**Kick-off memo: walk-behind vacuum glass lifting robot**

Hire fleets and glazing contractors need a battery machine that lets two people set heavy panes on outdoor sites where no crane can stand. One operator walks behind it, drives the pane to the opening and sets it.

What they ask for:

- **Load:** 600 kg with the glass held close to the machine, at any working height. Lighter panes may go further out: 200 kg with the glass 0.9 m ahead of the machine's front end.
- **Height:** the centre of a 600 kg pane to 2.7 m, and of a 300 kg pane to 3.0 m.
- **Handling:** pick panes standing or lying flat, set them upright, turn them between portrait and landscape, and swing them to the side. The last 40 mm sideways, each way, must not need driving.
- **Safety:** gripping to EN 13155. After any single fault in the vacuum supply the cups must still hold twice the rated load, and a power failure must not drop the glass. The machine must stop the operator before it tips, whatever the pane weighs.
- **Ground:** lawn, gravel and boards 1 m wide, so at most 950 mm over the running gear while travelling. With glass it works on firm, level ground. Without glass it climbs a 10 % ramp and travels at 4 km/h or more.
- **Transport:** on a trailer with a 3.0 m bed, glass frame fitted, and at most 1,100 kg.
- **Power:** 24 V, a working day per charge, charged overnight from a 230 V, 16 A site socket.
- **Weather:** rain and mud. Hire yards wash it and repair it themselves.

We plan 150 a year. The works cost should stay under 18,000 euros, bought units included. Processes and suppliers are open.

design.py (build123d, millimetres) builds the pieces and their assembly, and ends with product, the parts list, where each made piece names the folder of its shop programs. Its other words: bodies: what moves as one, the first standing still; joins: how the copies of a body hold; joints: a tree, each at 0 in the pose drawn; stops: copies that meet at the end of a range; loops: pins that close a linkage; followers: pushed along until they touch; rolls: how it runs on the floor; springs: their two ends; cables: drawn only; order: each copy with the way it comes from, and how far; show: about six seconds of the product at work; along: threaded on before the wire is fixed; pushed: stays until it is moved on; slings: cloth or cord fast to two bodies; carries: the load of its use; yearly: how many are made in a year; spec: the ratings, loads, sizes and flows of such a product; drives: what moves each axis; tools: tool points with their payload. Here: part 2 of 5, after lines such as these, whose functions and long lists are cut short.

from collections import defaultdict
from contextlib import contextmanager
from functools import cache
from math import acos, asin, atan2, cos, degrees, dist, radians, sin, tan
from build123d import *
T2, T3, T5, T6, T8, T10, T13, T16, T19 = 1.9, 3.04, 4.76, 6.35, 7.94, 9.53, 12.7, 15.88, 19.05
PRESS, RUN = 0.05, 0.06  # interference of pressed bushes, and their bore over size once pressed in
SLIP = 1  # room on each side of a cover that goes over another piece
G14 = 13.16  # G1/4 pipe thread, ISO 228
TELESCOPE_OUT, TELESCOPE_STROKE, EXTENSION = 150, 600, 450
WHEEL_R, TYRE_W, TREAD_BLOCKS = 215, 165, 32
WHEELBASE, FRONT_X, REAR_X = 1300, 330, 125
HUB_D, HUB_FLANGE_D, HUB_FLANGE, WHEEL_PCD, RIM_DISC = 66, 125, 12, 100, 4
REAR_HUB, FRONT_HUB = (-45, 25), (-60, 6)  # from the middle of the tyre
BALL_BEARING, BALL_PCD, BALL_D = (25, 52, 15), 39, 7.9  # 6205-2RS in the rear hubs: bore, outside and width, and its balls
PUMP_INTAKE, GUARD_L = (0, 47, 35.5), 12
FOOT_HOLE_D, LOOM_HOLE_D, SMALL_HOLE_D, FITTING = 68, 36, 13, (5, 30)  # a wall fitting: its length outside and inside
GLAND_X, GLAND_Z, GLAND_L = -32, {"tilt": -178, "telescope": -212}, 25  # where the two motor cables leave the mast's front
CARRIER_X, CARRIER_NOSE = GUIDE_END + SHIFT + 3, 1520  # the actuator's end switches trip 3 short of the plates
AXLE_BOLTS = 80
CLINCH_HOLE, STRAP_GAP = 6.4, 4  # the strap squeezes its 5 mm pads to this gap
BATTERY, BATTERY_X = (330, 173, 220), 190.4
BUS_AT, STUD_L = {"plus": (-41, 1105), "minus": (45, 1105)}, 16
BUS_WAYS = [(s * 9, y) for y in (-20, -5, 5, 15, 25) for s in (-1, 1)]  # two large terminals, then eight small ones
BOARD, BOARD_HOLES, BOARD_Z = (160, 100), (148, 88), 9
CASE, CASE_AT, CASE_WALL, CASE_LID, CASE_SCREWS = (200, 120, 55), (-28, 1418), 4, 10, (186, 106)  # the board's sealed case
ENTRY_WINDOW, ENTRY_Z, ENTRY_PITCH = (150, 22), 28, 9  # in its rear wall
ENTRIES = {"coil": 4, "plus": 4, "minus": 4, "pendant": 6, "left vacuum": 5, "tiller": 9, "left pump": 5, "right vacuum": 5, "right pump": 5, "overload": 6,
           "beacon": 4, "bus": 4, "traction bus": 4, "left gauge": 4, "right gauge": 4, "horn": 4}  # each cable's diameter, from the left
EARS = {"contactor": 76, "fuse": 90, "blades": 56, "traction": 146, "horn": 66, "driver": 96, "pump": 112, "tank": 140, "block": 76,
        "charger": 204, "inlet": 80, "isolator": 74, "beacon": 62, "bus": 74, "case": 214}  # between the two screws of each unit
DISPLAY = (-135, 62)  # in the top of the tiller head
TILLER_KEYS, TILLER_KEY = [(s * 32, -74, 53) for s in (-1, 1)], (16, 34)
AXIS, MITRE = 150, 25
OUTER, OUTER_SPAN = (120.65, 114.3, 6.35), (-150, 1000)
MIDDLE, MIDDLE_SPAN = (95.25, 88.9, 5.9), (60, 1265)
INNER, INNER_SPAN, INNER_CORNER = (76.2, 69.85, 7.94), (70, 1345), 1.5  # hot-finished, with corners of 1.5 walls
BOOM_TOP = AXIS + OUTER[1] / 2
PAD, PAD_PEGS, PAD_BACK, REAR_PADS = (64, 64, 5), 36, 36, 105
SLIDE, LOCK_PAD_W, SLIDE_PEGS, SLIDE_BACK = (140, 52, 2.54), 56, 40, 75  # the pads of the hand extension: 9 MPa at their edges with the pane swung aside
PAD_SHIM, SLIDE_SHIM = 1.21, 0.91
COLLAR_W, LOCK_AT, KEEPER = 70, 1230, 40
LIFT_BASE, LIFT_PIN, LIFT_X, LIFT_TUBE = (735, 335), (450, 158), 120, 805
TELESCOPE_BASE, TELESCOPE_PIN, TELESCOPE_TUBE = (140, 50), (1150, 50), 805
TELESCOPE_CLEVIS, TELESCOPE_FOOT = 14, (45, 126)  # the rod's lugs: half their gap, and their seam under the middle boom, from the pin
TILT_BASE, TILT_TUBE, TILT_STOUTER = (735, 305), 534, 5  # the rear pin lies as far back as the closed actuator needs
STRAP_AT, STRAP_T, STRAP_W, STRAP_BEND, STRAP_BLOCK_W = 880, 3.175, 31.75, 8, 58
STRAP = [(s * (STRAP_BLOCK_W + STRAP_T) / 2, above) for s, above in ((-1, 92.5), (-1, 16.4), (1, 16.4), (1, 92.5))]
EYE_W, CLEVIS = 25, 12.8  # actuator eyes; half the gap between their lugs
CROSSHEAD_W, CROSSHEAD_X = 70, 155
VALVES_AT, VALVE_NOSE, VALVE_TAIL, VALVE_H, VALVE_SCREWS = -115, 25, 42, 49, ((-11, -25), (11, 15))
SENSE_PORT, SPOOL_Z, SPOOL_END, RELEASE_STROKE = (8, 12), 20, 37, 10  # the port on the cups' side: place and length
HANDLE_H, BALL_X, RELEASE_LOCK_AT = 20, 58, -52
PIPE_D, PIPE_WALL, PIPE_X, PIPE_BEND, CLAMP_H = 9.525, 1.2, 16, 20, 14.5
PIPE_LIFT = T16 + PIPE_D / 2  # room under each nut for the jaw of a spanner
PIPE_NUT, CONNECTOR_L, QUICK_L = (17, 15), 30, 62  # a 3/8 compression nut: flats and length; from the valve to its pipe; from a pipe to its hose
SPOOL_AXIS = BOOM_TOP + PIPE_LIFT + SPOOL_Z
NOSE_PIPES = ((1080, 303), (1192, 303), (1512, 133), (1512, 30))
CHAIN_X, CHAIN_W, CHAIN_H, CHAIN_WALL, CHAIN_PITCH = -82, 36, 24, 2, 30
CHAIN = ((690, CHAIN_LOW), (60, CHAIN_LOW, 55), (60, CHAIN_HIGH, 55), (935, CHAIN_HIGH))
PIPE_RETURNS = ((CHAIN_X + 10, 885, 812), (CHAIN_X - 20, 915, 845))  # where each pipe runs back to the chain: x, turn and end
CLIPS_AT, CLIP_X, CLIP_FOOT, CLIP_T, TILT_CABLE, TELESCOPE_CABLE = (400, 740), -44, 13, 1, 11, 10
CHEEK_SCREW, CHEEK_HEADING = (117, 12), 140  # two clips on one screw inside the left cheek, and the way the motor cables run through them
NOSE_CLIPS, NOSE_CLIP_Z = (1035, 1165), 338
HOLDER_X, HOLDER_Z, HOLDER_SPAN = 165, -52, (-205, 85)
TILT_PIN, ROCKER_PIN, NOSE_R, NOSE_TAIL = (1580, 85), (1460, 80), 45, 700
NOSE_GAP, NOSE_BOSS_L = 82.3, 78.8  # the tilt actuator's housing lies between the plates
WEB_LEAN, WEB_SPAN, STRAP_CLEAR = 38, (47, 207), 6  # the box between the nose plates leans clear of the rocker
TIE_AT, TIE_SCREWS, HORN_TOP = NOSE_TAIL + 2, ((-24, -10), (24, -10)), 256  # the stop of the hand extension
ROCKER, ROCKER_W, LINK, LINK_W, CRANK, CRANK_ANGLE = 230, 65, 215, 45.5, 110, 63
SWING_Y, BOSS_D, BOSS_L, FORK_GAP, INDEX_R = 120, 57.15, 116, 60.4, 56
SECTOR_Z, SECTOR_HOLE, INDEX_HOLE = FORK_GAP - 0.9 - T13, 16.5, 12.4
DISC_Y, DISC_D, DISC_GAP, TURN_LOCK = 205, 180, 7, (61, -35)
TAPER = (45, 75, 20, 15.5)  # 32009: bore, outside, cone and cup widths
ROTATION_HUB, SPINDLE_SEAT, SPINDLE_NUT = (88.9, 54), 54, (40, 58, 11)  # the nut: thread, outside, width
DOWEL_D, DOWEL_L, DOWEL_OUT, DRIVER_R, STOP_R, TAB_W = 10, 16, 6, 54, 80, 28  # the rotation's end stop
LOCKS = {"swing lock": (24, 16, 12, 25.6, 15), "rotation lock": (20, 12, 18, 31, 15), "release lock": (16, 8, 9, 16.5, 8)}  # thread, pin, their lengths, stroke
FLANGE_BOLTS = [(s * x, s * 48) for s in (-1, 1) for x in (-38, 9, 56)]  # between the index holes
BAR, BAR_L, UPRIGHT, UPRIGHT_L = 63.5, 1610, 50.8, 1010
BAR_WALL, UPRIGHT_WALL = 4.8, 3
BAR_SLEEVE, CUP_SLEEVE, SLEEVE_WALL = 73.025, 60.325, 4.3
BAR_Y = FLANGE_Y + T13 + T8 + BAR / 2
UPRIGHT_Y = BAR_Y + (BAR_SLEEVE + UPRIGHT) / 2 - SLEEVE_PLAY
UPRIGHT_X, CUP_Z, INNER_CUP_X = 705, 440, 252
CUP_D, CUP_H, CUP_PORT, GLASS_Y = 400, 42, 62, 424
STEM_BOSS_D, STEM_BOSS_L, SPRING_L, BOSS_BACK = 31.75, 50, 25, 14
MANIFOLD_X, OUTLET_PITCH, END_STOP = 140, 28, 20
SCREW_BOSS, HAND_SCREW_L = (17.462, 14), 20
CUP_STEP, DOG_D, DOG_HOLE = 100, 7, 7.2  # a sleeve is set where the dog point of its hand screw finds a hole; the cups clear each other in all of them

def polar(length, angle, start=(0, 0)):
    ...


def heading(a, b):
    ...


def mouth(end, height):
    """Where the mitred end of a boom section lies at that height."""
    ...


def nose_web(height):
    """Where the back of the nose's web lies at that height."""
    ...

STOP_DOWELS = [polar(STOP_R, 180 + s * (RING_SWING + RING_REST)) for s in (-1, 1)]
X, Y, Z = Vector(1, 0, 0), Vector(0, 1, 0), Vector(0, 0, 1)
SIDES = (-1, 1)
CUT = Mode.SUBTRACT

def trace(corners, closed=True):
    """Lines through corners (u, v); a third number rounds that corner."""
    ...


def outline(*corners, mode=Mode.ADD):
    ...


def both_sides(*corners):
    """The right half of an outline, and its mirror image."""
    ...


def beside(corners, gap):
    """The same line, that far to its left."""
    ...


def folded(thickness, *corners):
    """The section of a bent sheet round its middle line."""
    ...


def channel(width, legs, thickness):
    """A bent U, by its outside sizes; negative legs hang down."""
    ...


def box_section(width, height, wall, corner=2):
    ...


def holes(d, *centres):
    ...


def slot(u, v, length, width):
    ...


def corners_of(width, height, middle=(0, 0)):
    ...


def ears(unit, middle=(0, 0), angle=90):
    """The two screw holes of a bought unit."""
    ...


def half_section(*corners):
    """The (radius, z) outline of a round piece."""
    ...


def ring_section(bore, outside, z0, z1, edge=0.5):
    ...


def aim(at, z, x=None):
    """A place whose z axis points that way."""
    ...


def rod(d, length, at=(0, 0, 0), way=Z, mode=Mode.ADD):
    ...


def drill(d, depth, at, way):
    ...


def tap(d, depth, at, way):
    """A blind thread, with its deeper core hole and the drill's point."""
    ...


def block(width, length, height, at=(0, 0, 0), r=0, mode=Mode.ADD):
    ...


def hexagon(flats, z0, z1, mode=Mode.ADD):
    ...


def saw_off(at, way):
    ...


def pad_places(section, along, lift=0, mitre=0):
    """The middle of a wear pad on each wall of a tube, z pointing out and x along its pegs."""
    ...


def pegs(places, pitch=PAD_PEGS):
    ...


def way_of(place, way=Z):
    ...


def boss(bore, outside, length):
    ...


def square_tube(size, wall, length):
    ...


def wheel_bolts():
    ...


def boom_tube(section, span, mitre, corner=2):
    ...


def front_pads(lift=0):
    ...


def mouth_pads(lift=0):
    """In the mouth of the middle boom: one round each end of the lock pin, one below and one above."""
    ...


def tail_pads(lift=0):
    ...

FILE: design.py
def valve_screws():
    return [(s * PIPE_X + x, VALVES_AT + y) for s in SIDES for x, y in VALVE_SCREWS]


def make_outer_boom():
    with BuildPart() as p:
        add(boom_tube(OUTER, OUTER_SPAN, MITRE))
        for peg in pegs(front_pads()):
            drill(8, OUTER[2] + 1, peg.position, -way_of(peg))
        for x, y in valve_screws():
            drill(5, OUTER[2] + 1, (x, y, BOOM_TOP), -Z)
        for s in SIDES:  # for the gauge tubes, behind the middle boom
            drill(SMALL_HOLE_D, OUTER[1], (s * PIPE_X, VALVES_AT + SENSE_PORT[0], BOOM_TOP), -Z)
        for y in CLIPS_AT:
            drill(5, OUTER[2] + 1, (CLIP_X + CLIP_FOOT, y, AXIS - OUTER[1] / 2), Z)
    return p.part


def make_middle_boom():
    with BuildPart() as p:
        add(boom_tube(MIDDLE, MIDDLE_SPAN, MITRE))
        for peg in pegs(pad_places(MIDDLE, REAR_PADS)):
            drill(5, MIDDLE[2] + 1, peg.position, -way_of(peg))
        for peg in pegs(mouth_pads(), SLIDE_PEGS):
            drill(6, MIDDLE[2] + 1, peg.position, -way_of(peg))
        drill(16.5, MIDDLE[0], (-MIDDLE[0] / 2, LOCK_AT, AXIS), X)
    return p.part


def make_inner_boom():
    with BuildPart() as p:
        add(boom_tube(INNER, INNER_SPAN, WEB_LEAN, INNER_CORNER))
        for peg in pegs(tail_pads(), SLIDE_PEGS):
            drill(6, INNER[2] + 1, peg.position, -way_of(peg))
        for k in range(3):
            drill(16.5, INNER[0], (-INNER[0] / 2, LOCK_AT - k * EXTENSION / 2, AXIS), X)
    return p.part


def make_boom_end():
    with BuildPart() as p:
        block(OUTER[0], OUTER[1], T6, r=9)
    return p.part


@cache
def make_cheek():
    with BuildPart() as p:
        with BuildSketch():
            outline((-85, AXIS, 10), (-85, -185, 85), (305, AXIS, 10))
            holes(30, (0, 0))
            holes(20, TELESCOPE_BASE)
            holes(8, (0, KEEPER))
            holes(5, CHEEK_SCREW)
        extrude(amount=T8)
    return p.part


def collar_outline(end, half):
    low, high = AXIS - half, AXIS + half
    outline((mouth(end, low) - COLLAR_W, low, 4), (mouth(end, low), low, 4), (mouth(end, high), high, 4), (mouth(end, high) - COLLAR_W, high, 4))


@cache
def make_collar_side():
    with BuildPart() as p:
        with BuildSketch():
            collar_outline(OUTER_SPAN[1], OUTER[1] / 2 + T6)
            holes(8, *[(peg.position.Y, peg.position.Z) for peg in pegs(front_pads()[:1])])
        extrude(amount=T6)
    return p.part


@cache
def make_collar_strap():
    with BuildPart() as p:
        with BuildSketch():
            Rectangle(OUTER[0], COLLAR_W - 10)
            holes(8, *[(s * PAD_PEGS / 2, 0) for s in SIDES])
        extrude(amount=T6)
    return p.part


@cache
def make_lock_plate():
    with BuildPart() as p:
        with BuildSketch():
            collar_outline(MIDDLE_SPAN[1], MIDDLE[1] / 2)
            catch = TIE_AT + EXTENSION + 1  # a horn that the extension stop meets
            outline((catch, AXIS + 30), (catch + 70, AXIS + 30), (catch + 24, HORN_TOP, 6), (catch, HORN_TOP, 3))
            holes(16.5, (LOCK_AT, AXIS))
            holes(13, *[(peg.position.Y, peg.position.Z) for peg in pegs(mouth_pads()[:1], SLIDE_PEGS)])
        extrude(amount=T6)
    return p.part


def pad(size, pitch, hole, thickness):
    with BuildPart() as p:
        with BuildSketch():
            RectangleRounded(*size[:2], 5)
            holes(hole, *[(s * pitch / 2, 0) for s in SIDES])
        extrude(amount=thickness)
    return p.part


@cache
def make_wear_pad():
    return pad(PAD, PAD_PEGS, 8.7, PAD[2])


@cache
def make_wear_shim():
    """Behind a rear pad it lies a quarter turn round, and the pegs hold it by the small holes."""
    with BuildPart() as p:
        add(pad(PAD, PAD_PEGS, 8.7, PAD_SHIM))
        for s in SIDES:
            drill(5.5, PAD_SHIM, (0, s * PAD_PEGS / 2, 0), Z)
    return p.part


@cache
def make_extension_pad():
    return pad(SLIDE, SLIDE_PEGS, 6.5, SLIDE[2])


@cache
def make_extension_shim():
    return pad(SLIDE, SLIDE_PEGS, 6.5, SLIDE_SHIM)


def lock_pad(thickness):
    """Round the lock pin; its ends follow the mitre of the mouth."""
    low, high = AXIS - LOCK_PAD_W / 2, AXIS + LOCK_PAD_W / 2
    front, back = (MIDDLE_SPAN[1] - SLIDE_BACK + s * SLIDE[0] / 2 for s in (1, -1))
    with BuildPart() as p:
        with BuildSketch():
            outline((mouth(back, low), low, 5), (mouth(front, low), low, 5), (mouth(front, high), high, 5), (mouth(back, high), high, 5))
            holes(17, (LOCK_AT, AXIS))
            holes(6.5, *[(peg.position.Y, peg.position.Z) for peg in pegs(mouth_pads()[:1], SLIDE_PEGS)])
        extrude(amount=thickness)
    return p.part


@cache
def make_lock_pad():
    return lock_pad(SLIDE[2])


@cache
def make_lock_shim():
    return lock_pad(SLIDE_SHIM)


def make_strap_block():
    with BuildPart() as p:
        block(STRAP_BLOCK_W, STRAP_W, T10)
        for s in SIDES:
            tap(5, 10, (s * STRAP_BLOCK_W / 2, 0, T10 / 2), X * -s)
    return p.part


def make_actuator_strap():
    """Steadies the tube of the telescope actuator."""
    with BuildPart() as p:
        with BuildSketch():
            folded(STRAP_T, STRAP[0], *[(*corner, STRAP_BEND) for corner in STRAP[1:3]], STRAP[3])
        extrude(amount=STRAP_W / 2, both=True)
        drill(5.5, 2 * STRAP_BLOCK_W, (-STRAP_BLOCK_W, AXIS - OUTER[1] / 2 - T10 / 2, 0), X)
    return p.part


def make_release_bracket():
    top = SPOOL_AXIS + 18
    with BuildPart() as p:
        with BuildSketch():
            outline((RELEASE_LOCK_AT - 40, AXIS + 12, 6), (RELEASE_LOCK_AT + 20, AXIS + 12, 6), (RELEASE_LOCK_AT + 20, top, 14), (RELEASE_LOCK_AT - 40, top, 14))
            holes(LOCKS["release lock"][0], (RELEASE_LOCK_AT, SPOOL_AXIS))
        extrude(amount=T10)
    return p.part


def make_release_handle():
    """Works both valves; the plunger in its leg must be held out while its ball is pulled back."""
    bar, leg = VALVES_AT + SPOOL_END, SLIP + T5 / 2 - OUTER[0] / 2
    with BuildPart() as p:
        with BuildSketch():
            folded(T5, (BALL_X + 12, bar + T5 / 2), (leg, bar + T5 / 2, 1.75 * T5), (leg, RELEASE_LOCK_AT + RELEASE_STROKE + 10))
        extrude(amount=HANDLE_H / 2, both=True)
        for d, x in ((5.5, -PIPE_X), (5.5, PIPE_X), (9, BALL_X)):
            drill(d, T5, (x, bar, 0), Y)
        drill(8.5, T5, (leg - T5 / 2, RELEASE_LOCK_AT, 0), X)
    return p.part


@cache
def make_telescope_lug():
    top, (heel, toe) = AXIS - MIDDLE[1] / 2 - TELESCOPE_PIN[1], TELESCOPE_FOOT
    with BuildPart() as p:
        with BuildSketch():
            outline((-24, -24, 22), (toe, -24, 10), (toe, top), (heel, top), (heel - 10, 24, 15), (-24, 24, 22))
            holes(20, (0, 0))
        extrude(amount=T16)
    return p.part


@cache
def make_crosshead_boss():
    """Takes the shoulder and the thread of the upper lift pin."""
    length = LIFT_X - CLEVIS - OUTER[0] / 2
    seat = CROSSHEAD_X - 60 - OUTER[0] / 2
    with BuildPart() as p:
        revolve(half_section((8, 0), (24.4, 0), (25.4, 1), (25.4, length - 1), (24.4, length), (10.5, length), (10, length - 0.5), (10, seat), (8, seat)), Axis.Z)
    return p.part


@cache
def make_crosshead_hood():
    x, top = CROSSHEAD_X - T10 / 2, BOOM_TOP - 9 - T10 / 2 - LIFT_PIN[1]
    with BuildPart() as p:
        with BuildSketch(Plane.XZ):
            folded(T10, (OUTER[0] / 2, top), (x, top, 17), (x, -24))
        extrude(amount=CROSSHEAD_W / 2, both=True)
        drill(20, T10, (CROSSHEAD_X, 0, 0), -X)
    return p.part


@cache
def make_crosshead_web():
    top, x = BOOM_TOP - 12 - LIFT_PIN[1], CROSSHEAD_X - 3
    with BuildPart() as p:
        with BuildSketch():
            outline((OUTER[0] / 2, -50), (86, -30, 5), (90, 4, 8), (x, 4, 2), (x, top, 19), (OUTER[0] / 2, top))
        extrude(amount=T8)
    return p.part


def make_lifting_eye():
    """Stands almost over the centre of gravity while the boom is level and drawn in."""
    with BuildPart() as p:
        with BuildSketch():
            outline(*both_sides((38, 0), (30, 92, 30)))
            holes(34, (0, 58))
            holes(13, *[(s * PIPE_X, PIPE_LIFT) for s in SIDES])
        extrude(amount=T16)
    return p.part


@cache
def make_clamp_foot():
    with BuildPart() as p:
        block(56, 30, T16, r=3)
        drill(5, T16, (0, 0, 0), Z)
    return p.part


def make_chain_tray():
    with BuildPart() as p:
        with BuildSketch():
            outline((CHAIN_X - 21, 60, 4), (-42, 60, 4), (-42, CHAIN[0][0] + 38, 4), (CHAIN_X - 21, CHAIN[0][0] + 38, 4))
            holes(5, (CHAIN_X, CHAIN[0][0] + 22))
        extrude(amount=T5)
    return p.part


def make_chain_shelf():
    end, root = CHAIN[-1][0], -NOSE_GAP / 2 - T13
    with BuildPart() as p:
        with BuildSketch():
            outline((CHAIN_X - 16, end - 35, 4), (root, end - 35), (root, end + 38), (CHAIN_X - 16, end + 38, 4))
            holes(5, (CHAIN_X, end + 22))
        extrude(amount=T5)
    return p.part


def make_pendant_holder():
    with BuildPart() as p:
        with BuildSketch(Plane.XZ.offset(-HOLDER_SPAN[0])):
            channel(68, 40, T3)
        extrude(amount=HOLDER_SPAN[0] - HOLDER_SPAN[1])
    return p.part


def make_holder_end():
    with BuildPart() as p:
        with BuildSketch():
            outline(*both_sides((34, 0, 6), (34, 40, 2), (8, 40, 2), (8, 12, 7)))
        extrude(amount=T3)
    return p.part


@cache
def make_holder_stay():
    with BuildPart() as p:
        rod(15.875, HOLDER_X - 34 - OUTER[0] / 2 - T8)
    return p.part


def make_boom_pin():
    end = OUTER[0] / 2 + T8
    with BuildPart() as p:
        revolve(half_section((0, -end), (14, -end), (14.98, 1 - end), (14.98, end - 1), (14, end), (0, end)), Axis.Z)
        for s in SIDES:
            tap(12, 30, (0, 0, s * end), Z * -s)
    return p.part


@cache
def make_keeper():
    with BuildPart() as p:
        with BuildSketch():
            outline(*both_sides((31, -25, 22), (11, KEEPER + 14, 12)))
            holes(13, (0, 0))
            holes(9, (0, KEEPER))
        extrude(amount=T5)
    return p.part


@cache
def make_boom_lug():
    """One on each side of the telescope actuator's rear eye, so that its pin spans 38: 170 MPa at the actuator's peak."""
    top = AXIS - OUTER[1] / 2 - TELESCOPE_BASE[1]
    with BuildPart() as p:
        with BuildSketch():
            outline((-62, top), (-20, -24, 22), (24, -24, 22), (24, top))
            holes(20, (0, 0))
        extrude(amount=T13)
    return p.part


@cache
def make_tilt_boss():
    return boss(20, 38.1, NOSE_GAP / 2 - CLEVIS)


@cache
def make_nose_plate():
    low, end = TILT_PIN[1] - NOSE_R, MIDDLE_SPAN[1]
    tip = TILT_PIN[0] + NOSE_R / tan(radians(14))
    with BuildPart() as p:
        with BuildSketch():
            outline((mouth(end, low), low, 8), (tip, low, NOSE_R), (tip - (335 - low) / tan(radians(28)), 335, 40),
                    (NOSE_TAIL, 335, 10), (NOSE_TAIL, 272, 10), (mouth(end, 262), 262, 15))
            holes(25, TILT_PIN, ROCKER_PIN)
            holes(20, TILT_BASE)
            holes(5, *[(along, NOSE_CLIP_Z - CLIP_FOOT) for along in NOSE_CLIPS])
        extrude(amount=T13)
    return p.part


def make_nose_web():
    """Closes the end of the inner boom, and joins it to both nose plates from top to bottom."""
    with BuildPart() as p:
        block(NOSE_GAP, (WEB_SPAN[1] - WEB_SPAN[0]) / cos(radians(WEB_LEAN)), T13)
    return p.part


def strap_start(face):
    """The rear edge of the strap on top of the inner boom (1) or under it (-1)."""
    return mouth(MIDDLE_SPAN[1], AXIS + face * INNER[1] / 2 - T13 * (face < 0)) + STRAP_CLEAR


def nose_strap(face):
    length = nose_web(AXIS + face * INNER[1] / 2 + T13 * (face > 0)) - strap_start(face)
    with BuildPart() as p:
        block(NOSE_GAP, length, T13, (0, strap_start(face) + length / 2, 0))
    return p.part


def make_upper_strap():
    return nose_strap(1)


def make_lower_strap():
    return nose_strap(-1)


def make_nose_floor():
    """With lower strap and web it makes a closed cell from plate to plate, against the twist of a pane swung aside."""
    top, low, back = AXIS - INNER[1] / 2 - T13 - T6 / 2 * sin(radians(MITRE)), WEB_SPAN[0] + T6 / 2, strap_start(-1) + 10
    with BuildPart() as p:
        with BuildSketch():
            folded(T6, (back, top), (back + (top - low) * tan(radians(MITRE)), low, 16), (nose_web(low + T6 / 2), low))
        extrude(amount=NOSE_GAP / 2, both=True)
    return p.part


def make_nose_tie():
    with BuildPart() as p:
        with BuildSketch():
            Rectangle(NOSE_GAP, 44)
            holes(6, *TIE_SCREWS)
        extrude(amount=T6)
    return p.part


def make_extension_stop():
    wide, low = NOSE_GAP / 2 + T13 + 3, HORN_TOP - 15 - TILT_BASE[1]
    with BuildPart() as p:
        with BuildSketch():
            outline(*both_sides((32, low + 10, 3), (32, low, 2), (wide, low, 2), (wide, -36, 3), (35, -36, 3), (35, 22, 5)))
            holes(6.6, *TIE_SCREWS)
        extrude(amount=T6)
    return p.part


def pipe(points):
    with BuildPart() as p:
        with BuildLine() as path:
            FilletPolyline(*points, radius=PIPE_BEND)
        with BuildSketch(Plane(points[0], z_dir=Vector(points[1]) - Vector(points[0]))):
            Circle(PIPE_D / 2)
            Circle(PIPE_D / 2 - PIPE_WALL, mode=CUT)
        sweep(path=path.wire())
    return p.part


PIPES = {
    **{name: [(s * PIPE_X, VALVES_AT + VALVE_NOSE + CONNECTOR_L), (s * PIPE_X, turn), (x, turn), (x, end)]
       for name, s, (x, turn, end) in zip(("left_pipe", "right_pipe"), SIDES, PIPE_RETURNS)},
    "upper_pipe": beside(NOSE_PIPES, PIPE_X),
    "lower_pipe": beside(NOSE_PIPES, -PIPE_X),
}


def make_left_pipe():
    return pipe(PIPES["left_pipe"])


def make_right_pipe():
    return pipe(PIPES["right_pipe"])


def make_upper_pipe():
    return pipe(PIPES["upper_pipe"])


def make_lower_pipe():
    return pipe(PIPES["lower_pipe"])


# ---------------------------------------------------------------- Head


def headed_pin(d, length, thread=12):
    r = d / 2 - 0.02
    with BuildPart() as p:
        revolve(half_section((0, -length), (r - 1, -length), (r, 1 - length), (r, 0), (d / 2 + 5, 0), (d / 2 + 5, 4), (d / 2 + 4, 5), (0, 5)), Axis.Z)
        tap(thread, 2.5 * thread, (0, 0, -length), Z)
    return p.part


@cache
def make_nose_pin():
    return headed_pin(25, NOSE_GAP + 2 * T13)


def make_rocker_pin():
    return headed_pin(20, ROCKER_W, 8)


def make_link_pin():
    return headed_pin(20, LINK_W, 8)


def make_telescope_pin():
    return headed_pin(20, OUTER[0] + 2 * T8, 8)


def make_tilt_pin():
    return headed_pin(20, NOSE_GAP + 2 * T13, 8)


def make_swing_pin():
    return headed_pin(30, 2 * (FORK_GAP + T13))


@cache
def make_nose_boss():
    return boss(28, 41.275, NOSE_BOSS_L)


def make_swing_boss():
    return boss(34, BOSS_D, BOSS_L)


def make_rotation_hub():
    r, length, seat, deep = ROTATION_HUB[0] / 2, ROTATION_HUB[1], (TAPER[1] - 0.02) / 2, TAPER[2]
    with BuildPart() as p:  # a seat for a 32009 cup at each end
        revolve(half_section((r - 2, 0), (r, 2), (r, length - 1), (r - 1, length), (seat + 0.5, length), (seat, length - 0.5), (seat, length - deep),
                             (34, length - deep), (34, deep), (seat, deep), (seat, 0.5), (seat + 0.5, 0)), Axis.Z)
    return p.part


def make_crank_boss():
    return boss(23, 34.925, EYE_W)


@cache
def make_rocker():
    with BuildPart() as p:
        with BuildSketch():
            outline((-29, -30, 28), (ROCKER + 22, -22, 21), (ROCKER + 22, 22, 21), (-29, 30, 28))
            holes(41.5, (0, 0))
            holes(20, (ROCKER, 0))
        extrude(amount=T10)
    return p.part


@cache
def make_tilt_link():
    """Curved, to pass over the nose pin when the cups face the floor."""
    with BuildPart() as p:
        with BuildSketch():
            SlotArc(Edge.make_three_point_arc((0, 0), (LINK / 2, 26), (LINK, 0)), 46)
            holes(23, (0, 0))
            holes(20, (LINK, 0))
        extrude(amount=T10)
    return p.part


def make_knuckle_web():
    front, crank = SWING_Y - BOSS_D / 2, polar(CRANK, CRANK_ANGLE)
    with BuildPart() as p:
        with BuildSketch():
            outline((front, -50), (front, SECTOR_Z), (76, SECTOR_Z), (76, 80, 20), (crank[0] + 46, crank[1] + 33, 30),
                    (crank[0] - 22, crank[1] + 33, 30), (-38, 22, 36), (-38, -37, 36))
            holes(41.5, (0, 0))
            holes(35.2, crank)
        extrude(amount=T19)
    return p.part


@cache
def make_knuckle_cheek():
    """Welded all round on each side of the web, from boss to boss, against the twist of a pane swung aside."""
    front = SWING_Y - (BOSS_D**2 - T19**2) ** 0.5 / 2
    with BuildPart() as p:
        with BuildSketch():
            outline((front, -43), (front, SECTOR_Z - 7), (-31, 31, 30), (-31, -30, 30))
            holes(41.5, (0, 0))
        extrude(amount=T13)
    return p.part


def make_index_sector():
    with BuildPart() as p:
        with BuildSketch():
            outline(*both_sides((30, -40, 10), (76, -18, 10), (76, 76, 74)))
            holes(BOSS_D + 0.3, (0, 0))
            holes(SECTOR_HOLE, *[polar(INDEX_R, 45 * k) for k in range(5)])
        extrude(amount=T13)
    return p.part


@cache
def make_fork_plate():
    with BuildPart() as p:
        with BuildSketch():
            outline(*both_sides((34, -38, 34), (50, DISC_Y - SWING_Y)))
            holes(30, (0, 0))
            holes(LOCKS["swing lock"][0], (0, INDEX_R))
        extrude(amount=T13)
    return p.part


def make_fork_disc():
    with BuildPart() as p:
        with BuildSketch():
            Circle(DISC_D / 2)
            holes(ROTATION_HUB[0] + 0.3, (0, 0))
            holes(LOCKS["rotation lock"][0], TURN_LOCK)
            holes(DOWEL_D, *STOP_DOWELS)
        extrude(amount=T13)
    return p.part


def make_stop_ring():
    """Turns loosely on the spindle; its tab lies between the two dowels of the disc."""
    with BuildPart() as p:
        with BuildSketch():
            Circle(DRIVER_R - DOWEL_D / 2 - 2)
            outline((0, -TAB_W / 2), (STOP_R + 6, -TAB_W / 2, 4), (STOP_R + 6, TAB_W / 2, 4), (0, TAB_W / 2))
            holes(SPINDLE_SEAT + 0.3, (0, 0))
        extrude(amount=T6)
    return p.part


def make_yoke_flange():
    """Rotation flange, 180 across, with six M12."""
    with BuildPart() as p:
        with BuildSketch():
            Circle(DISC_D / 2)
            holes(SPINDLE_SEAT + 0.3, (0, 0))
            holes(DOWEL_D, (DRIVER_R, 0))
            holes(12, *FLANGE_BOLTS)
            holes(11, *[polar(DISC_D / 2, 90 * k) for k in range(4)])  # notches in the rim mark the quarter turns
            holes(INDEX_HOLE, *[polar(dist(TURN_LOCK, (0, 0)), heading((0, 0), TURN_LOCK) + 90 * k) for k in range(4)])
        extrude(amount=T13)
    return p.part


def make_spindle():
    """Its head bears on the front of the flange, with a 6 mm fillet round it."""
    head, seat, journal, screw = BOSS_D / 2, SPINDLE_SEAT / 2, (TAPER[0] - 0.02) / 2, SPINDLE_NUT[0] / 2
    shoulder = T13 + DISC_GAP
    relief, end = shoulder + ROTATION_HUB[1] - 2, shoulder + ROTATION_HUB[1] + SPINDLE_NUT[2] + 1.5
    with BuildPart() as p:
        revolve(half_section((0, -7), (head - 0.5, -7), (head, -6.5), (head, 0), (seat, 0), (seat, shoulder - 0.5), (seat - 0.5, shoulder),
                             (journal, shoulder), (journal, relief - 1), (journal - 1, relief), (screw - 1.2, relief), (screw - 1.2, relief + 4),
                             (screw, relief + 4), (screw, end - 1), (screw - 1, end), (0, end)), Axis.Z)
    return p.part


# ---------------------------------------------------------------- Yoke


def manifold_screws():
    return [s * MANIFOLD_X + k * OUTLET_PITCH / 2 for s in SIDES for k in SIDES]


def make_crossbar():
    with BuildPart() as p:
        with BuildSketch(Plane.YZ):
            box_section(BAR, BAR, BAR_WALL)
        extrude(amount=BAR_L / 2, both=True)
        for x in manifold_screws():
            drill(5, 6, (x, 0, -BAR / 2), Z)
        for s in SIDES:
            drill(6, BAR, (s * (BAR_L / 2 - END_STOP), -BAR / 2, 0), Y)
            for x in (INNER_CUP_X, *(UPRIGHT_X - k * CUP_STEP for k in range(3))):
                drill(DOG_HOLE, BAR, (s * x, 0, 0), -Y - Z)
    return p.part


def make_crossbar_plate():
    with BuildPart() as p:
        with BuildSketch():
            RectangleRounded(144, 130, 20)
            holes(13, *FLANGE_BOLTS)
            holes(70, (0, 0))  # round the spindle's head and weld
        extrude(amount=T8)
    return p.part


@cache
def make_upright():
    with BuildPart() as p:
        add(square_tube(UPRIGHT, UPRIGHT_WALL, UPRIGHT_L))
        for s in SIDES:
            drill(6, UPRIGHT, (0, -UPRIGHT / 2, s * (UPRIGHT_L / 2 - END_STOP)), Y)
            for k in range(2):
                drill(DOG_HOLE, UPRIGHT, (0, 0, s * (CUP_Z - k * CUP_STEP)), CORNER)
    return p.part


CORNER = Vector(-1, -1, 0).normalized()


def to_corner(size, wall):
    """From the middle of a square tube to its rounded corner."""
    return (size / 2 - 2 * wall) * 2**0.5 + 2 * wall


def sleeve(size, length):
    """A hand screw through one corner presses the tube into the other."""
    with BuildPart() as p:
        add(square_tube(size, SLEEVE_WALL, length))
        drill(17.5, size, (0, 0, 0), CORNER)
    return p.part


@cache
def make_bar_sleeve():
    return sleeve(BAR_SLEEVE, 130)


@cache
def make_cup_sleeve():
    return sleeve(CUP_SLEEVE, 80)

@cache
def make_screw_boss():
    r, length = SCREW_BOSS[0] / 2, SCREW_BOSS[1]
    with BuildPart() as p:
        revolve(half_section((5, 0), (r - 0.5, 0), (r, 0.5), (r, length - 0.5), (r - 0.5, length), (5, length)), Axis.Z)
    return p.part


@cache
def make_stem_boss():
    return boss(20.25, STEM_BOSS_D, STEM_BOSS_L)


def stem(boss_y):
    """From the back of the cup, through spring and boss; M16 into the cup."""
    back = boss_y - STEM_BOSS_L / 2 - (GLASS_Y - CUP_H)
    seat = back + STEM_BOSS_L + SPRING_L
    with BuildPart() as p:
        revolve(half_section((0, back), (9.5, back), (10, back + 0.5), (10, seat), (15, seat), (15, -0.5), (14.5, 0),
                             (6.5, 0), (6.5, 4), (8, 4), (8, 18.5), (6.5, 20), (0, 20)), Axis.Z)
        tap(8, 20, (0, 0, back), Z)
    return p.part


@cache
def make_cup_stem():
    return stem(UPRIGHT_Y - BOSS_BACK)


@cache
def make_long_stem():
    return stem(BAR_Y + BOSS_BACK)


@cache
def make_cup_spring():
    with BuildPart() as p:
        rod(28, SPRING_L)
        drill(22, SPRING_L, (0, 0, 0), Z)
    return p.part


# ---------------------------------------------------------------- Standard parts

HEX = {8: (13, 5.3), 10: (16, 6.4), 12: (18, 7.5), 16: (24, 10), 20: (30, 12.5)}  # flats, head
CAP = {3: (5.5, 2.5), 4: (7, 3), 5: (8.5, 4), 6: (10, 5), 8: (13, 6), 10: (16, 8)}  # head, key
BUTTON = {5: (9.5, 2.75, 3), 6: (10.5, 3.3, 4), 8: (14, 4.4, 5)}  # head, height, key
NYLOC = {10: (8.4, 11.4), 16: (14.8, 19.6), 20: (18, 24)}  # hexagon, overall
SHOULDER = {12: (10, 16, 18, 9, 6), 20: (16, 22, 30, 14, 10)}  # ISO 7379: thread, its length, head, height, key
WIDE_WASHER = {8: (8.4, 25, 3), 12: (13, 40, 6)}  # bore, outside, thickness
WASHER = {6: (6.4, 12, 1.6), 10: (10.5, 20, 2)}  # ISO 7089
PEG_WASHER = (8.2, 15, 2)


def shank(d, length):
    revolve(half_section((0, 0), (0, -length), (d / 2 - 0.6, -length), (d / 2, 0.6 - length), (d / 2, 0)), Axis.Z)


def hex_head(flats, height):
    hexagon(flats, 0, height)
    revolve(half_section((flats / 2, height), (flats, height), (flats, height - 0.3 * flats)), Axis.Z, mode=CUT)


@cache
def make_bolt(d, length):
    with BuildPart() as p:
        hex_head(*HEX[d])
        shank(d, length)
    return p.part


@cache
def make_cap_screw(d, length, low=False):
    (head, key), height = CAP[d], 0.7 * d if low else d
    with BuildPart() as p:
        rod(head, height)
        hexagon(key, 0.45 * height, height, CUT)
        shank(d, length)
    return p.part


@cache
def make_button_screw(d, length):
    head, height, key = BUTTON[d]
    with BuildPart() as p:
        revolve(half_section((0, 0), (head / 2, 0), (head / 2 - 0.5, height, 0.8 * height), (0, height)), Axis.Z)
        hexagon(key, 0.3 * height, height, CUT)
        shank(d, length)
    return p.part


@cache
def make_shoulder_screw(d, length):
    thread, threaded, head, height, key = SHOULDER[d]
    with BuildPart() as p:
        revolve(half_section((0, 0), (head / 2, 0), (head / 2, height, 1.5), (0, height)), Axis.Z)
        hexagon(key, 0.4 * height, height, CUT)
        shank(d - 0.04, length)
        shank(thread, length + threaded)
    return p.part


@cache
def make_lock_nut(d):
    flats, (height, overall) = HEX[d][0], NYLOC[d]
    with BuildPart() as p:
        hex_head(flats, height)
        rod(0.9 * flats, overall)
        drill(d, overall, (0, 0, 0), Z)
    return p.part


@cache
def make_nut(d, height):
    with BuildPart() as p:
        hex_head(HEX[d][0], height)
        drill(d, height, (0, 0, 0), Z)
    return p.part


@cache
def make_ring(bore, outside, width):
    """Washers, plain bushes and the rings of ball bearings."""
    with BuildPart() as p:
        revolve(ring_section(bore, outside, 0, width, 0.3), Axis.Z)
    return p.part


@cache
def make_flanged_bush(bore, outside, length, flange, rim=2):
    a, b = (bore + RUN) / 2, (outside + PRESS) / 2
    with BuildPart() as p:
        revolve(half_section((a + 0.5, -length), (b - 0.5, -length), (b, 1 - length), (b, 0), (flange / 2, 0), (flange / 2, rim),
                             (a + 0.5, rim), (a, rim - 0.5), (a, 0.5 - length)), Axis.Z)
    return p.part


def make_plain_bush(bore, outside, length):
    return make_ring(bore + RUN, outside + PRESS, length)


@cache
def make_wheel_bearing_outer():
    """The outer ring, with a seal on each side of its raceway."""
    _, outside, width = BALL_BEARING
    with BuildPart() as p:
        add(make_ring(34.2, outside, width))
        with Locations((0, 0, width / 2)):
            Torus(BALL_PCD / 2, BALL_D / 2 + 0.05, mode=CUT)
    return p.part


@cache
def make_wheel_bearing_inner():
    bore, _, width = BALL_BEARING
    with BuildPart() as p:
        add(make_ring(bore, 33.6, width))
        with Locations((0, 0, width / 2)):
            Torus(BALL_PCD / 2, BALL_D / 2)
    return p.part


@cache
def make_bearing_cup():
    with BuildPart() as p:
        revolve(half_section((TAPER[1] / 2, 0), (34.5, 0), (30.5, -TAPER[3]), (TAPER[1] / 2, -TAPER[3], 0.8)), Axis.Z)
    return p.part


@cache
def make_bearing_cone():
    proud = TAPER[2] - TAPER[3]
    with BuildPart() as p:
        revolve(half_section((TAPER[0] / 2, proud), (29, proud), (34.48, 0), (30.48, -TAPER[3]), (TAPER[0] / 2, -TAPER[3])), Axis.Z)
    return p.part


def make_shaft_nut(d, outside, width):
    with BuildPart() as p:
        with BuildSketch():
            Circle(outside / 2)
            holes(d, (0, 0))
            with PolarLocations(outside / 2, 4):
                Rectangle(4, 5, mode=CUT)
        extrude(amount=width)
    return p.part


def make_ball_knob():
    with BuildPart() as p:
        with Locations((0, 0, 13)):
            Sphere(16)
        saw_off((0, 0, 0), -Z)
        drill(8, 14, (0, 0, 0), Z)
    return p.part


@cache
def make_clinch_nut():
    with BuildPart() as p:
        revolve(half_section((2.5, -0.9), (CLINCH_HOLE / 2, -0.9), (CLINCH_HOLE / 2, 0), (4.35, 0), (4.35, 2), (2.5, 2)), Axis.Z)
    return p.part


@cache
def make_key():
    with BuildPart() as p:
        with BuildSketch(Plane.YZ.offset(11)):
            SlotOverall(50, 8, rotation=90)
        extrude(amount=7)
    return p.part


@cache
def make_grommet(wall, hole=25):
    r = hole / 2
    with BuildPart() as p:
        revolve(half_section((r - 2, 2), (r + 1.5, 2, 1), (r + 1.5, 0), (r, 0), (r, -wall), (r + 0.7, -wall), (r - 0.5, -wall - 2), (r - 2, -wall - 2)), Axis.Z)
    return p.part


def make_slot_grommet(wall, length, width):
    with BuildPart() as p:
        for z, more, height in ((0, 3, 2), (-wall, 0, wall), (-wall - 1.5, 1.4, 1.5)):
            with BuildSketch(Plane.XY.offset(z)):
                SlotOverall(length + more, width + more)
                slot(0, 0, length - 4, width - 4)
            extrude(amount=height)
    return p.part


@cache
def make_cable_clip(d=TILT_CABLE):
    with BuildPart() as p:
        block(CLIP_FOOT + 6, 12, CLIP_T, (CLIP_FOOT / 2 + 3, 0, 0))
        rod(d + 2.2, 12, (0, -6, d / 2 + 1.2), Y)
        drill(d + 0.2, 12, (0, -6, d / 2 + 1.2), Y)
        drill(5.5, CLIP_T, (CLIP_FOOT, 0, 0), Z)
    return p.part


@cache
def make_cable_gland():
    """Its cap nut squeezes a rubber sleeve onto the cable."""
    with BuildPart() as p:
        hexagon(24, 0, 4)
        shank(20, 8)
        revolve(half_section((0, 4), (10, 4), (10, GLAND_L, 3), (0, GLAND_L)), Axis.Z)
        hexagon(22, 10, 20)
        drill(TILT_CABLE, GLAND_L + 8, (0, 0, GLAND_L), -Z)
    return p.part


@cache
def make_battery_pad():
    with BuildPart() as p:
        block(40, 30, 5)
    return p.part


@cache
def make_tube_plug(size, wall):
    with BuildPart() as p:
        block(size, size, 4, r=2 * wall)
        block(size - 2 * wall, size - 2 * wall, 14, (0, 0, -14), wall)
        block(size - 2 * wall - 5, size - 2 * wall - 5, 14, (0, 0, -14), 2, CUT)
    return p.part


def star_grip(d, z):
    """The lobed head of a DIN 6336 knob, on its hub."""
    revolve(half_section((0, z), (0.2 * d, z), (0.22 * d, z + 0.2 * d), (d / 2, z + 0.26 * d), (d / 2, z + 0.5 * d, 0.08 * d), (0, z + 0.5 * d)), Axis.Z)
    for k in range(6):
        drill(0.32 * d, d, (*polar(0.56 * d, 30 + 60 * k), z), Z)


@cache
def make_hand_screw():
    with BuildPart() as p:
        star_grip(50, 0)
        shank(10, HAND_SCREW_L)
        rod(DOG_D, HAND_SCREW_L + 5, way=-Z)
    return p.part


@cache
def make_spring_pin(length, d=6):
    with BuildPart() as p:
        revolve(ring_section(0.6 * d, d + PRESS, -length / 2, length / 2), Axis.Z)
    return p.part


@cache
def make_foot_knob():
    with BuildPart() as p:
        star_grip(63, 0)
        drill(16, 20, (0, 0, 0), Z)
    return p.part


@cache
def make_screw_foot():
    with BuildPart() as p:
        revolve(half_section((0, 0), (30, 0), (30, 5), (12, 9), (12, 16), (8, 16), (8, 249), (7, 250), (0, 250)), Axis.Z)
    return p.part


def make_plunger_body(name):
    d, pin, threaded, *_ = LOCKS[name]
    with BuildPart() as p:
        hexagon({16: 19, 20: 22, 24: 27}[d], 0, 1.1 * d)
        shank(d, threaded)
        drill(pin + 0.1, threaded + 1.1 * d, (0, 0, -threaded), Z)
    return p.part


def make_plunger_pin(name):
    d, pin, _, reach, _ = LOCKS[name]
    knob = [(0.55 * d, 1.1 * d), (0.55 * d, 1.8 * d), (0.825 * d, 1.95 * d), (0.825 * d, 2.5 * d, 0.2 * d), (0, 2.5 * d)]
    with BuildPart() as p:
        revolve(half_section((0, -reach), (pin / 2 - 0.7, -reach), (pin / 2, 1 - reach), (pin / 2, 1.1 * d), *knob), Axis.Z)
    return p.part


def make_extension_pin():
    with BuildPart() as p:
        revolve(half_section((0, -122), (6, -122), (8, -119), (8, 0), (13, 0), (13, 6), (7, 10), (7, 18), (17, 21), (17, 28, 3), (0, 28)), Axis.Z)
    return p.part


# ---------------------------------------------------------------- Bought units


def tyre_section(crown):
    half = [(101.5, 46), (101.5, 66), (120, 66), (122, 72), (160, TYRE_W / 2 + 3, 70), (crown - 16, 76), (crown - 4, 54), (crown, 22)]
    return half_section(*half, *[(c[0], -c[1], *c[2:]) for c in half[::-1]])


@cache
def make_tyre():
    """Turf tread: a row of rectangular blocks, two of slanted ones, and the shoulders."""
    rows = [(WHEEL_R - 0.1, 0, 0, 22, 0), *((WHEEL_R - 2.8, s * 31, s * 5, 29, s * 9) for s in SIDES), *((WHEEL_R - 10, s * 64, s * 28, 26, 0) for s in SIDES)]
    with BuildPart() as blocks:
        for k, (r, z, tilt, width, slant) in enumerate(rows):
            with BuildSketch(Plane(Rot(0, 0, 180 / TREAD_BLOCKS * (k in (1, 2))) * aim((r, 0, z), (cos(radians(tilt)), 0, sin(radians(tilt))), Y))):
                outline((-16 - slant, -width / 2), (16 - slant, -width / 2), (16 + slant, width / 2), (-16 + slant, width / 2))
            extrude(amount=-11)
    with BuildPart() as p:
        revolve(tyre_section(WHEEL_R - 7), Axis.Z)
        with PolarLocations(0, TREAD_BLOCKS):
            add(blocks.part)
    return p.part


@cache
def make_rim():
    half = [(88, 14), (92, 38, 5), (100, 42, 3), (100, 67.5), (120, 67.5), (121, 72)]
    with BuildPart() as p:
        with BuildSketch(Plane.XZ):
            folded(3, *[(c[0], -c[1], *c[2:]) for c in half[-2::-1]], *half[:-1])
            outline((HUB_D / 2 + 0.15, -RIM_DISC), (88, -RIM_DISC), (88, 0), (HUB_D / 2 + 0.15, 0))
        revolve(axis=Axis.Z)
        for x, y in wheel_bolts():
            drill(13, RIM_DISC, (x, y, 0), -Z)
        rod(8, 34, (0, 88.5, 24), (0, -0.7, 0.7))  # valve
    return p.part


def make_transaxle():
    with BuildPart() as p:
        with BuildSketch(Plane.YZ):
            outline((-85, -85, 80), (190, -72, 58), (190, 50, 58), (-85, 95, 75))
        extrude(amount=45, both=True)
        rod(60, 464, (-232, 0, 0), X)
        rod(122, 115, (-45, 125, -10), -X)  # motor
        rod(100, 32, (-160, 125, -10), -X)  # brake
        for s in SIDES:
            with BuildSketch(Plane.YZ.offset(s * (CARRIER_X - 7))):
                RectangleRounded(108, 108, 12)
                holes(10, *corners_of(AXLE_BOLTS, AXLE_BOLTS))
            extrude(amount=7, both=True)
            drill(35.1, 60, (s * 232, 0, 0), X * -s)
    return p.part


@cache
def make_half_shaft():
    start, end = FRONT_HUB
    with BuildPart() as p:
        revolve(half_section((0, 172 - FRONT_X), (17.5, 172 - FRONT_X), (17.5, start), (14.99, start), (14.99, end - 2), (14, end - 1), (0, end - 1)), Axis.Z)
        drill(12, 34, (0, 0, end), -Z)
        with Locations((0, 0, (start + end) / 2)):
            add(make_key(), mode=CUT)
    return p.part


def eye(z, toward, k):
    """An actuator's eye, across x; k scales the small actuator."""
    width, r = EYE_W if k == 1 else 23.6, 20 * k
    extrude(Plane.YZ * Face(trace(both_sides((r, z + toward * 40), (r, z - toward * r, r)))), width / 2, both=True)
    drill(20 * k + 0.05, 40, (-20, 0, z), X)


@cache
def make_actuator_drive(k=1):
    """Gear housing with the rear eye, and the motor beside the tube."""
    with BuildPart() as p:
        eye(0, 1, k)
        block(76 * k, 152 * k, 56, (0, 40 * k, 28), 24 * k)
        block(74 * k, 80 * k, 160 * k, (0, 75 * k, 84), 26 * k)
        fillet(p.edges().group_by(Axis.Z)[-1], 8 * k)
        rod(16 * k, 14, (0, 75 * k, 84 + 160 * k))  # cable gland
        for width, length, y, z, r in ((76, 152, 40, 44, 24), (74, 80, 75, 84 + 146 * k, 26)):  # seams of the gear cover and the motor's cap
            with BuildSketch(Plane.XY.offset(z)):
                with Locations((0, y * k)):
                    RectangleRounded(width * k + 2, length * k + 2, r * k + 1)
                    RectangleRounded(width * k - 2, length * k - 2, r * k - 1, mode=CUT)
            extrude(amount=1.2, mode=CUT)
        for x, y in [*corners_of(50 * k, 120 * k, (0, 40 * k)), *((s * 28 * k, 40 * k) for s in SIDES)]:  # the cover's sunk screws
            drill(10 * k, 4, (x, y, 28), Z)
            rod(8 * k, 3.5, (x, y, 32), -Z)
    return p.part


@cache
def make_actuator_tube(end, k=1, stouter=0):
    width, height = 56 * k + stouter, 62 * k + stouter
    with BuildPart() as p:
        block(width, height, end - 96, (0, 0, 84), 12 * k)
        for s in SIDES:
            block(4, 7 * k, end - 96, (s * width / 2, 0, 84), mode=CUT)  # switch grooves
            block(7 * k, 4, end - 96, (0, s * height / 2, 84), mode=CUT)
        block(width + 2 * k, height + 2 * k, 12, (0, 0, end - 12), 13 * k)  # wiper cap
        drill(35 * k + stouter + 0.1, end - 90, (0, 0, end), -Z)
    return p.part


@cache
def make_actuator_rod(closed, k=1, stouter=0):
    """From its eye back into the tube; closed is the shortest length between the pins."""
    with BuildPart() as p:
        eye(0, -1, k)
        rod(35 * k + stouter, closed - 128, (0, 0, -34), -Z)
    return p.part


def grip_line(s):
    return [Vector(s * x, y, 46 - 0.25 * x) for x, y in ((30, -30), (190, -48), (205, -165), (30, -183))]


def throttle_place(s):
    *_, outer, root = grip_line(s)
    return aim(root + (outer - root) * 0.2, outer - root, Z.cross(outer - root))


def make_tiller_head():
    """Housing with a closed grip on each side."""
    stations = [(0, 84, 76, 2), (-40, 124, 84, 14), (-120, 118, 88, 22), (-175, 96, 88, 24), (-222, 90, 86, 24)]
    with BuildPart() as p:
        for y, width, height, rise in stations:
            with BuildSketch(Plane.XZ.offset(-y)):
                with Locations((0, rise)):
                    RectangleRounded(width, height, 18)
        loft()
        for s in SIDES:
            points = grip_line(s)
            with BuildLine() as path:
                FilletPolyline(*points, radius=48)
            with BuildSketch(Plane(points[0], z_dir=points[1] - points[0])):
                Circle(18)
            sweep(path=path.wire())
            drill(8, 16, (0, 0, s * 22), -Y)
        block(60, 56, 20, (0, *DISPLAY), 6, CUT)
        for at in TILLER_KEYS:
            block(*TILLER_KEY, 20, at, 4, CUT)
    return p.part


def make_tiller_display():
    """A lamp for each vacuum circuit and one for overload, over the battery gauge."""
    with BuildPart() as p:
        block(60, 56, 8, r=6)
        for x in (-18, 0, 18):
            rod(10, 2, (x, 13, 8))
        block(42, 12, 1, (0, -12, 7), 2, CUT)
    return p.part


@cache
def make_tiller_key():
    with BuildPart() as p:
        block(*TILLER_KEY, 13, r=4)
        fillet(p.edges().group_by(Axis.Z)[-1], 2.5)
    return p.part


@cache
def make_throttle():
    """A thumb wheel round the root of a grip."""
    with BuildPart() as p:
        with BuildSketch():
            outline(*both_sides((22, -44, 10), (30, 0, 30), (22, 44, 10)))
            holes(36.4, (0, 0))
        extrude(amount=22)
        for s in SIDES:
            block(36, 14, 14, (0, s * 35, 22), 6)
    return p.part


def make_belly_button():
    with BuildPart() as p:
        block(86, 88, 42, r=12)
        fillet(p.edges().group_by(Axis.Z)[-1], 10)
        for k in range(-2, 3):
            block(60, 5, 1.5, (0, 13 * k, 42), 2)  # ribs
    return p.part


def make_overload_switch():
    """Its plunger stands 2 mm pressed in, as the striker bolt is set while the tail bears weight."""
    with BuildPart() as p:
        block(40, 40, 58, (0, 0, 20), 4)
        rod(22, 10, (0, 0, 10))
        rod(9, 10)
        with BuildSketch(Plane.XZ.offset(20)):  # terminal cover
            with Locations((0, 39)):
                RectangleRounded(31, 32, 3)
        extrude(amount=2)
        for x, z in corners_of(22, 23, (0, 39)):
            rod(4.5, 1, (x, -22, z), -Y)
        for s in SIDES:
            drill(5.5, 40, (s * 12, -20, 62), Y)
    return p.part


def foot_plate(unit, width, hole):
    """The base of a unit, with a screw hole at each end."""
    block(width, EARS[unit] + 12, 3, r=4)
    for x, y in ears(unit):
        drill(hole, 3, (x, y, 0), Z)


def studs(z, *spots):
    for x, y in spots:
        rod(8, STUD_L, (x, y, z))


def make_contactor():
    with BuildPart() as p:
        foot_plate("contactor", 44, 4.5)
        rod(44, 38, (0, 0, 3))
        block(50, 56, 24, (0, 0, 41), 5)
        studs(65, (0, -16), (0, 16))
    return p.part


def make_main_fuse():
    with BuildPart() as p:
        foot_plate("fuse", 34, 4.5)
        block(34, 72, 27, (0, 0, 3), 4)
        studs(30, (0, -25), (0, 25))
    return p.part


def make_fuse_block():
    with BuildPart() as p:
        foot_plate("blades", 34, 4.5)
        block(34, 42, 27, (0, 0, 3), 4)
        studs(30, *corners_of(16, 28))
    return p.part


@cache
def make_distribution_block():
    with BuildPart() as p:
        foot_plate("bus", 36, 4.5)
        block(36, 62, 30, (0, 0, 3), 3)
        for k, (x, y) in enumerate(BUS_WAYS):
            rod(14 if k < 2 else 8, 5, (x, y, 33))
    return p.part


def make_traction_controller():
    with BuildPart() as p:
        foot_plate("traction", 90, 4.5)
        block(88, 130, 42, (0, 0, 3), 6)
        studs(45, *[(x, -50) for x in (-30, -10, 10, 30)])
        block(40, 14, 10, (0, 50, 45))  # keyed socket
    return p.part


@cache
def make_actuator_driver():
    with BuildPart() as p:
        foot_plate("driver", 22, 4.5)
        block(22, 80, 57, (0, 0, 3), 2)
        for y in (-26, 0, 26):
            block(12, 18, 8, (0, y, 60))  # keyed sockets: motor, supply, command
    return p.part


def case_hollow(out=0):
    """The inside of the case, grown by out; the lid's screws stand outside it, in the corners."""
    x, y, post = CASE[0] / 2 - CASE_WALL + out, CASE[1] / 2 - CASE_WALL + out, 12
    return Face(trace(both_sides((x - post, -y, 1 + out), (x - post, post - y, 7 - out), (x, post - y, 1 + out),
                                 (x, y - post, 1 + out), (x - post, y - post, 7 - out), (x - post, y, 1 + out))))


def gasket_section():
    return case_hollow(CASE_WALL - 1) - case_hollow(1)


def entry_hole(name):
    """Across the rear wall of the case, and up; in two staggered rows."""
    k = list(ENTRIES).index(name)
    return (k - (len(ENTRIES) - 1) / 2) * ENTRY_PITCH, ENTRY_Z + 5 * SIDES[k % 2]


def make_board_case():
    height = CASE[2] - CASE_LID
    with BuildPart() as p:
        block(*CASE[:2], height, r=6)
        block(EARS["case"] + 12, 40, 3, r=4)
        extrude(Pos(0, 0, 3) * case_hollow(), height, dir=Z, mode=CUT)
        block(ENTRY_WINDOW[0], CASE_WALL, ENTRY_WINDOW[1], (0, (CASE_WALL - CASE[1]) / 2, ENTRY_Z - ENTRY_WINDOW[1] / 2), mode=CUT)
        for x, y in corners_of(*BOARD_HOLES):
            rod(7, BOARD_Z, (x, y, 0))
            drill(3, 6, (x, y, BOARD_Z), -Z)
        for x, y in corners_of(*CASE_SCREWS):
            drill(4, 10, (x, y, height), -Z)
        for x, y in ears("case", angle=0):
            drill(4.5, 3, (x, y, 0), Z)
    return p.part


def make_cable_entry():
    """Each cable is pushed through a membrane of its own, which seals and grips it."""
    (width, height), wall = ENTRY_WINDOW, -CASE[1] / 2
    with BuildPart() as p:
        block(width, CASE_WALL, height, (0, wall + CASE_WALL / 2, ENTRY_Z - height / 2))
        block(width + 8, 4, height + 8, (0, wall - 2, ENTRY_Z - height / 2 - 4))
        block(width + 4, 2, height + 4, (0, wall + CASE_WALL + 1, ENTRY_Z - height / 2 - 2))  # the lip that snaps in
        for name, d in ENTRIES.items():
            x, z = entry_hole(name)
            drill(d, CASE_WALL + 6, (x, wall - 4, z), Y)
    return p.part


def make_case_lid():
    with BuildPart() as p:
        block(*CASE[:2], CASE_LID, r=6)
        fillet(p.edges().group_by(Axis.Z)[-1], 2)
        extrude(case_hollow(), CASE_LID - 3, dir=Z, mode=CUT)
        extrude(gasket_section(), 1.6, dir=Z, mode=CUT)
        for x, y in corners_of(*CASE_SCREWS):
            drill(4.5, CASE_LID, (x, y, 0), Z)
            drill(8, 4, (x, y, CASE_LID), -Z)
    return p.part


def make_case_gasket():
    with BuildPart() as p:  # 2 thick, in a groove of 1.6
        extrude(Pos(0, 0, -0.4) * gasket_section(), 2, dir=Z)
    return p.part


def make_horn():
    with BuildPart() as p:
        foot_plate("horn", 20, 4.5)
        rod(50, 30, (0, 0, 3))
        drill(14, 4, (0, 0, 33), -Z)
    return p.part


@cache
def make_vacuum_pump():
    with BuildPart() as p:
        foot_plate("pump", 70, 5.5)
        block(40, 50, 14, (0, -20, 3))
        rod(58, 60, (0, -47, 40), Y)
        block(72, 38, 74, (0, 28, 3), 8)
        rod(10, 10, (0, 28, 77))
        drill(G14, 12, PUMP_INTAKE, -Y)
    return p.part


@cache
def make_water_guard():
    with BuildPart() as p:
        rod(40, GUARD_L)
        shank(G14, 9)
        drill(6, GUARD_L + 9, (0, 0, -9), Z)
    return p.part


@cache
def make_vacuum_tank():
    with BuildPart() as p:
        revolve(aim((0, -60, 49), Y) * half_section((0, 0), (45, 0, 22), (45, 120, 22), (0, 120)), Axis((0, 0, 49), Y))
        block(40, 70, 10, (0, 0, 3))
        foot_plate("tank", 60, 5.5)
    return p.part


@cache
def make_valve_block():
    with BuildPart() as p:
        foot_plate("block", 36, 5.5)
        block(36, 58, 55, (0, 0, 3), 3)
        rod(24, 30, (0, -14, 58))  # filter
        rod(20, 24, (0, 15, 58))  # vacuum switch
    return p.part


@cache
def make_battery():
    length, width, height = BATTERY
    with BuildPart() as p:
        block(length, width, height, r=6)
        for s in SIDES:
            rod(18, 8, (s * 125, 50, height))  # M8 terminals
    return p.part


def make_charger():
    with BuildPart() as p:
        foot_plate("charger", 80, 5.5)
        block(150, 184, 66, (0, 0, 3), 10)
        with GridLocations(1, 12, 1, 14):
            with Locations((0, 0, 69)):
                Box(160, 5, 12, mode=CUT)
    return p.part


def make_mains_inlet():
    with BuildPart() as p:
        foot_plate("inlet", 60, 5.5)
        block(58, 60, 50, (0, 0, 3), 8)
        rod(48, 50, (0, 0, 53))
        drill(42, 36, (0, 0, 103), -Z)
    return p.part


def make_isolator():
    with BuildPart() as p:
        foot_plate("isolator", 56, 4.5)
        block(56, 56, 22, (0, 0, 3), 8)
        rod(36, 8, (0, 0, 25))
        block(46, 10, 14, (0, 0, 33), 4)
    return p.part


def make_beacon():
    with BuildPart() as p:
        foot_plate("beacon", 30, 4.5)
        revolve(half_section((0, 3), (23, 3), (23, 16), (21, 16), (19, 56, 14), (0, 56)), Axis.Z)
    return p.part


def make_pendant():
    with BuildPart() as p:
        block(52, 270, 32, r=8)
        for k in range(7):
            for s in SIDES:
                rod(17, 3, (s * 12, -110 + 28 * k, 32))
    return p.part


def make_stop_button():
    with BuildPart() as p:
        revolve(half_section((0, 0), (9, 0), (9, 8), (15, 8), (15, 16, 5), (0, 16)), Axis.Z)
    return p.part
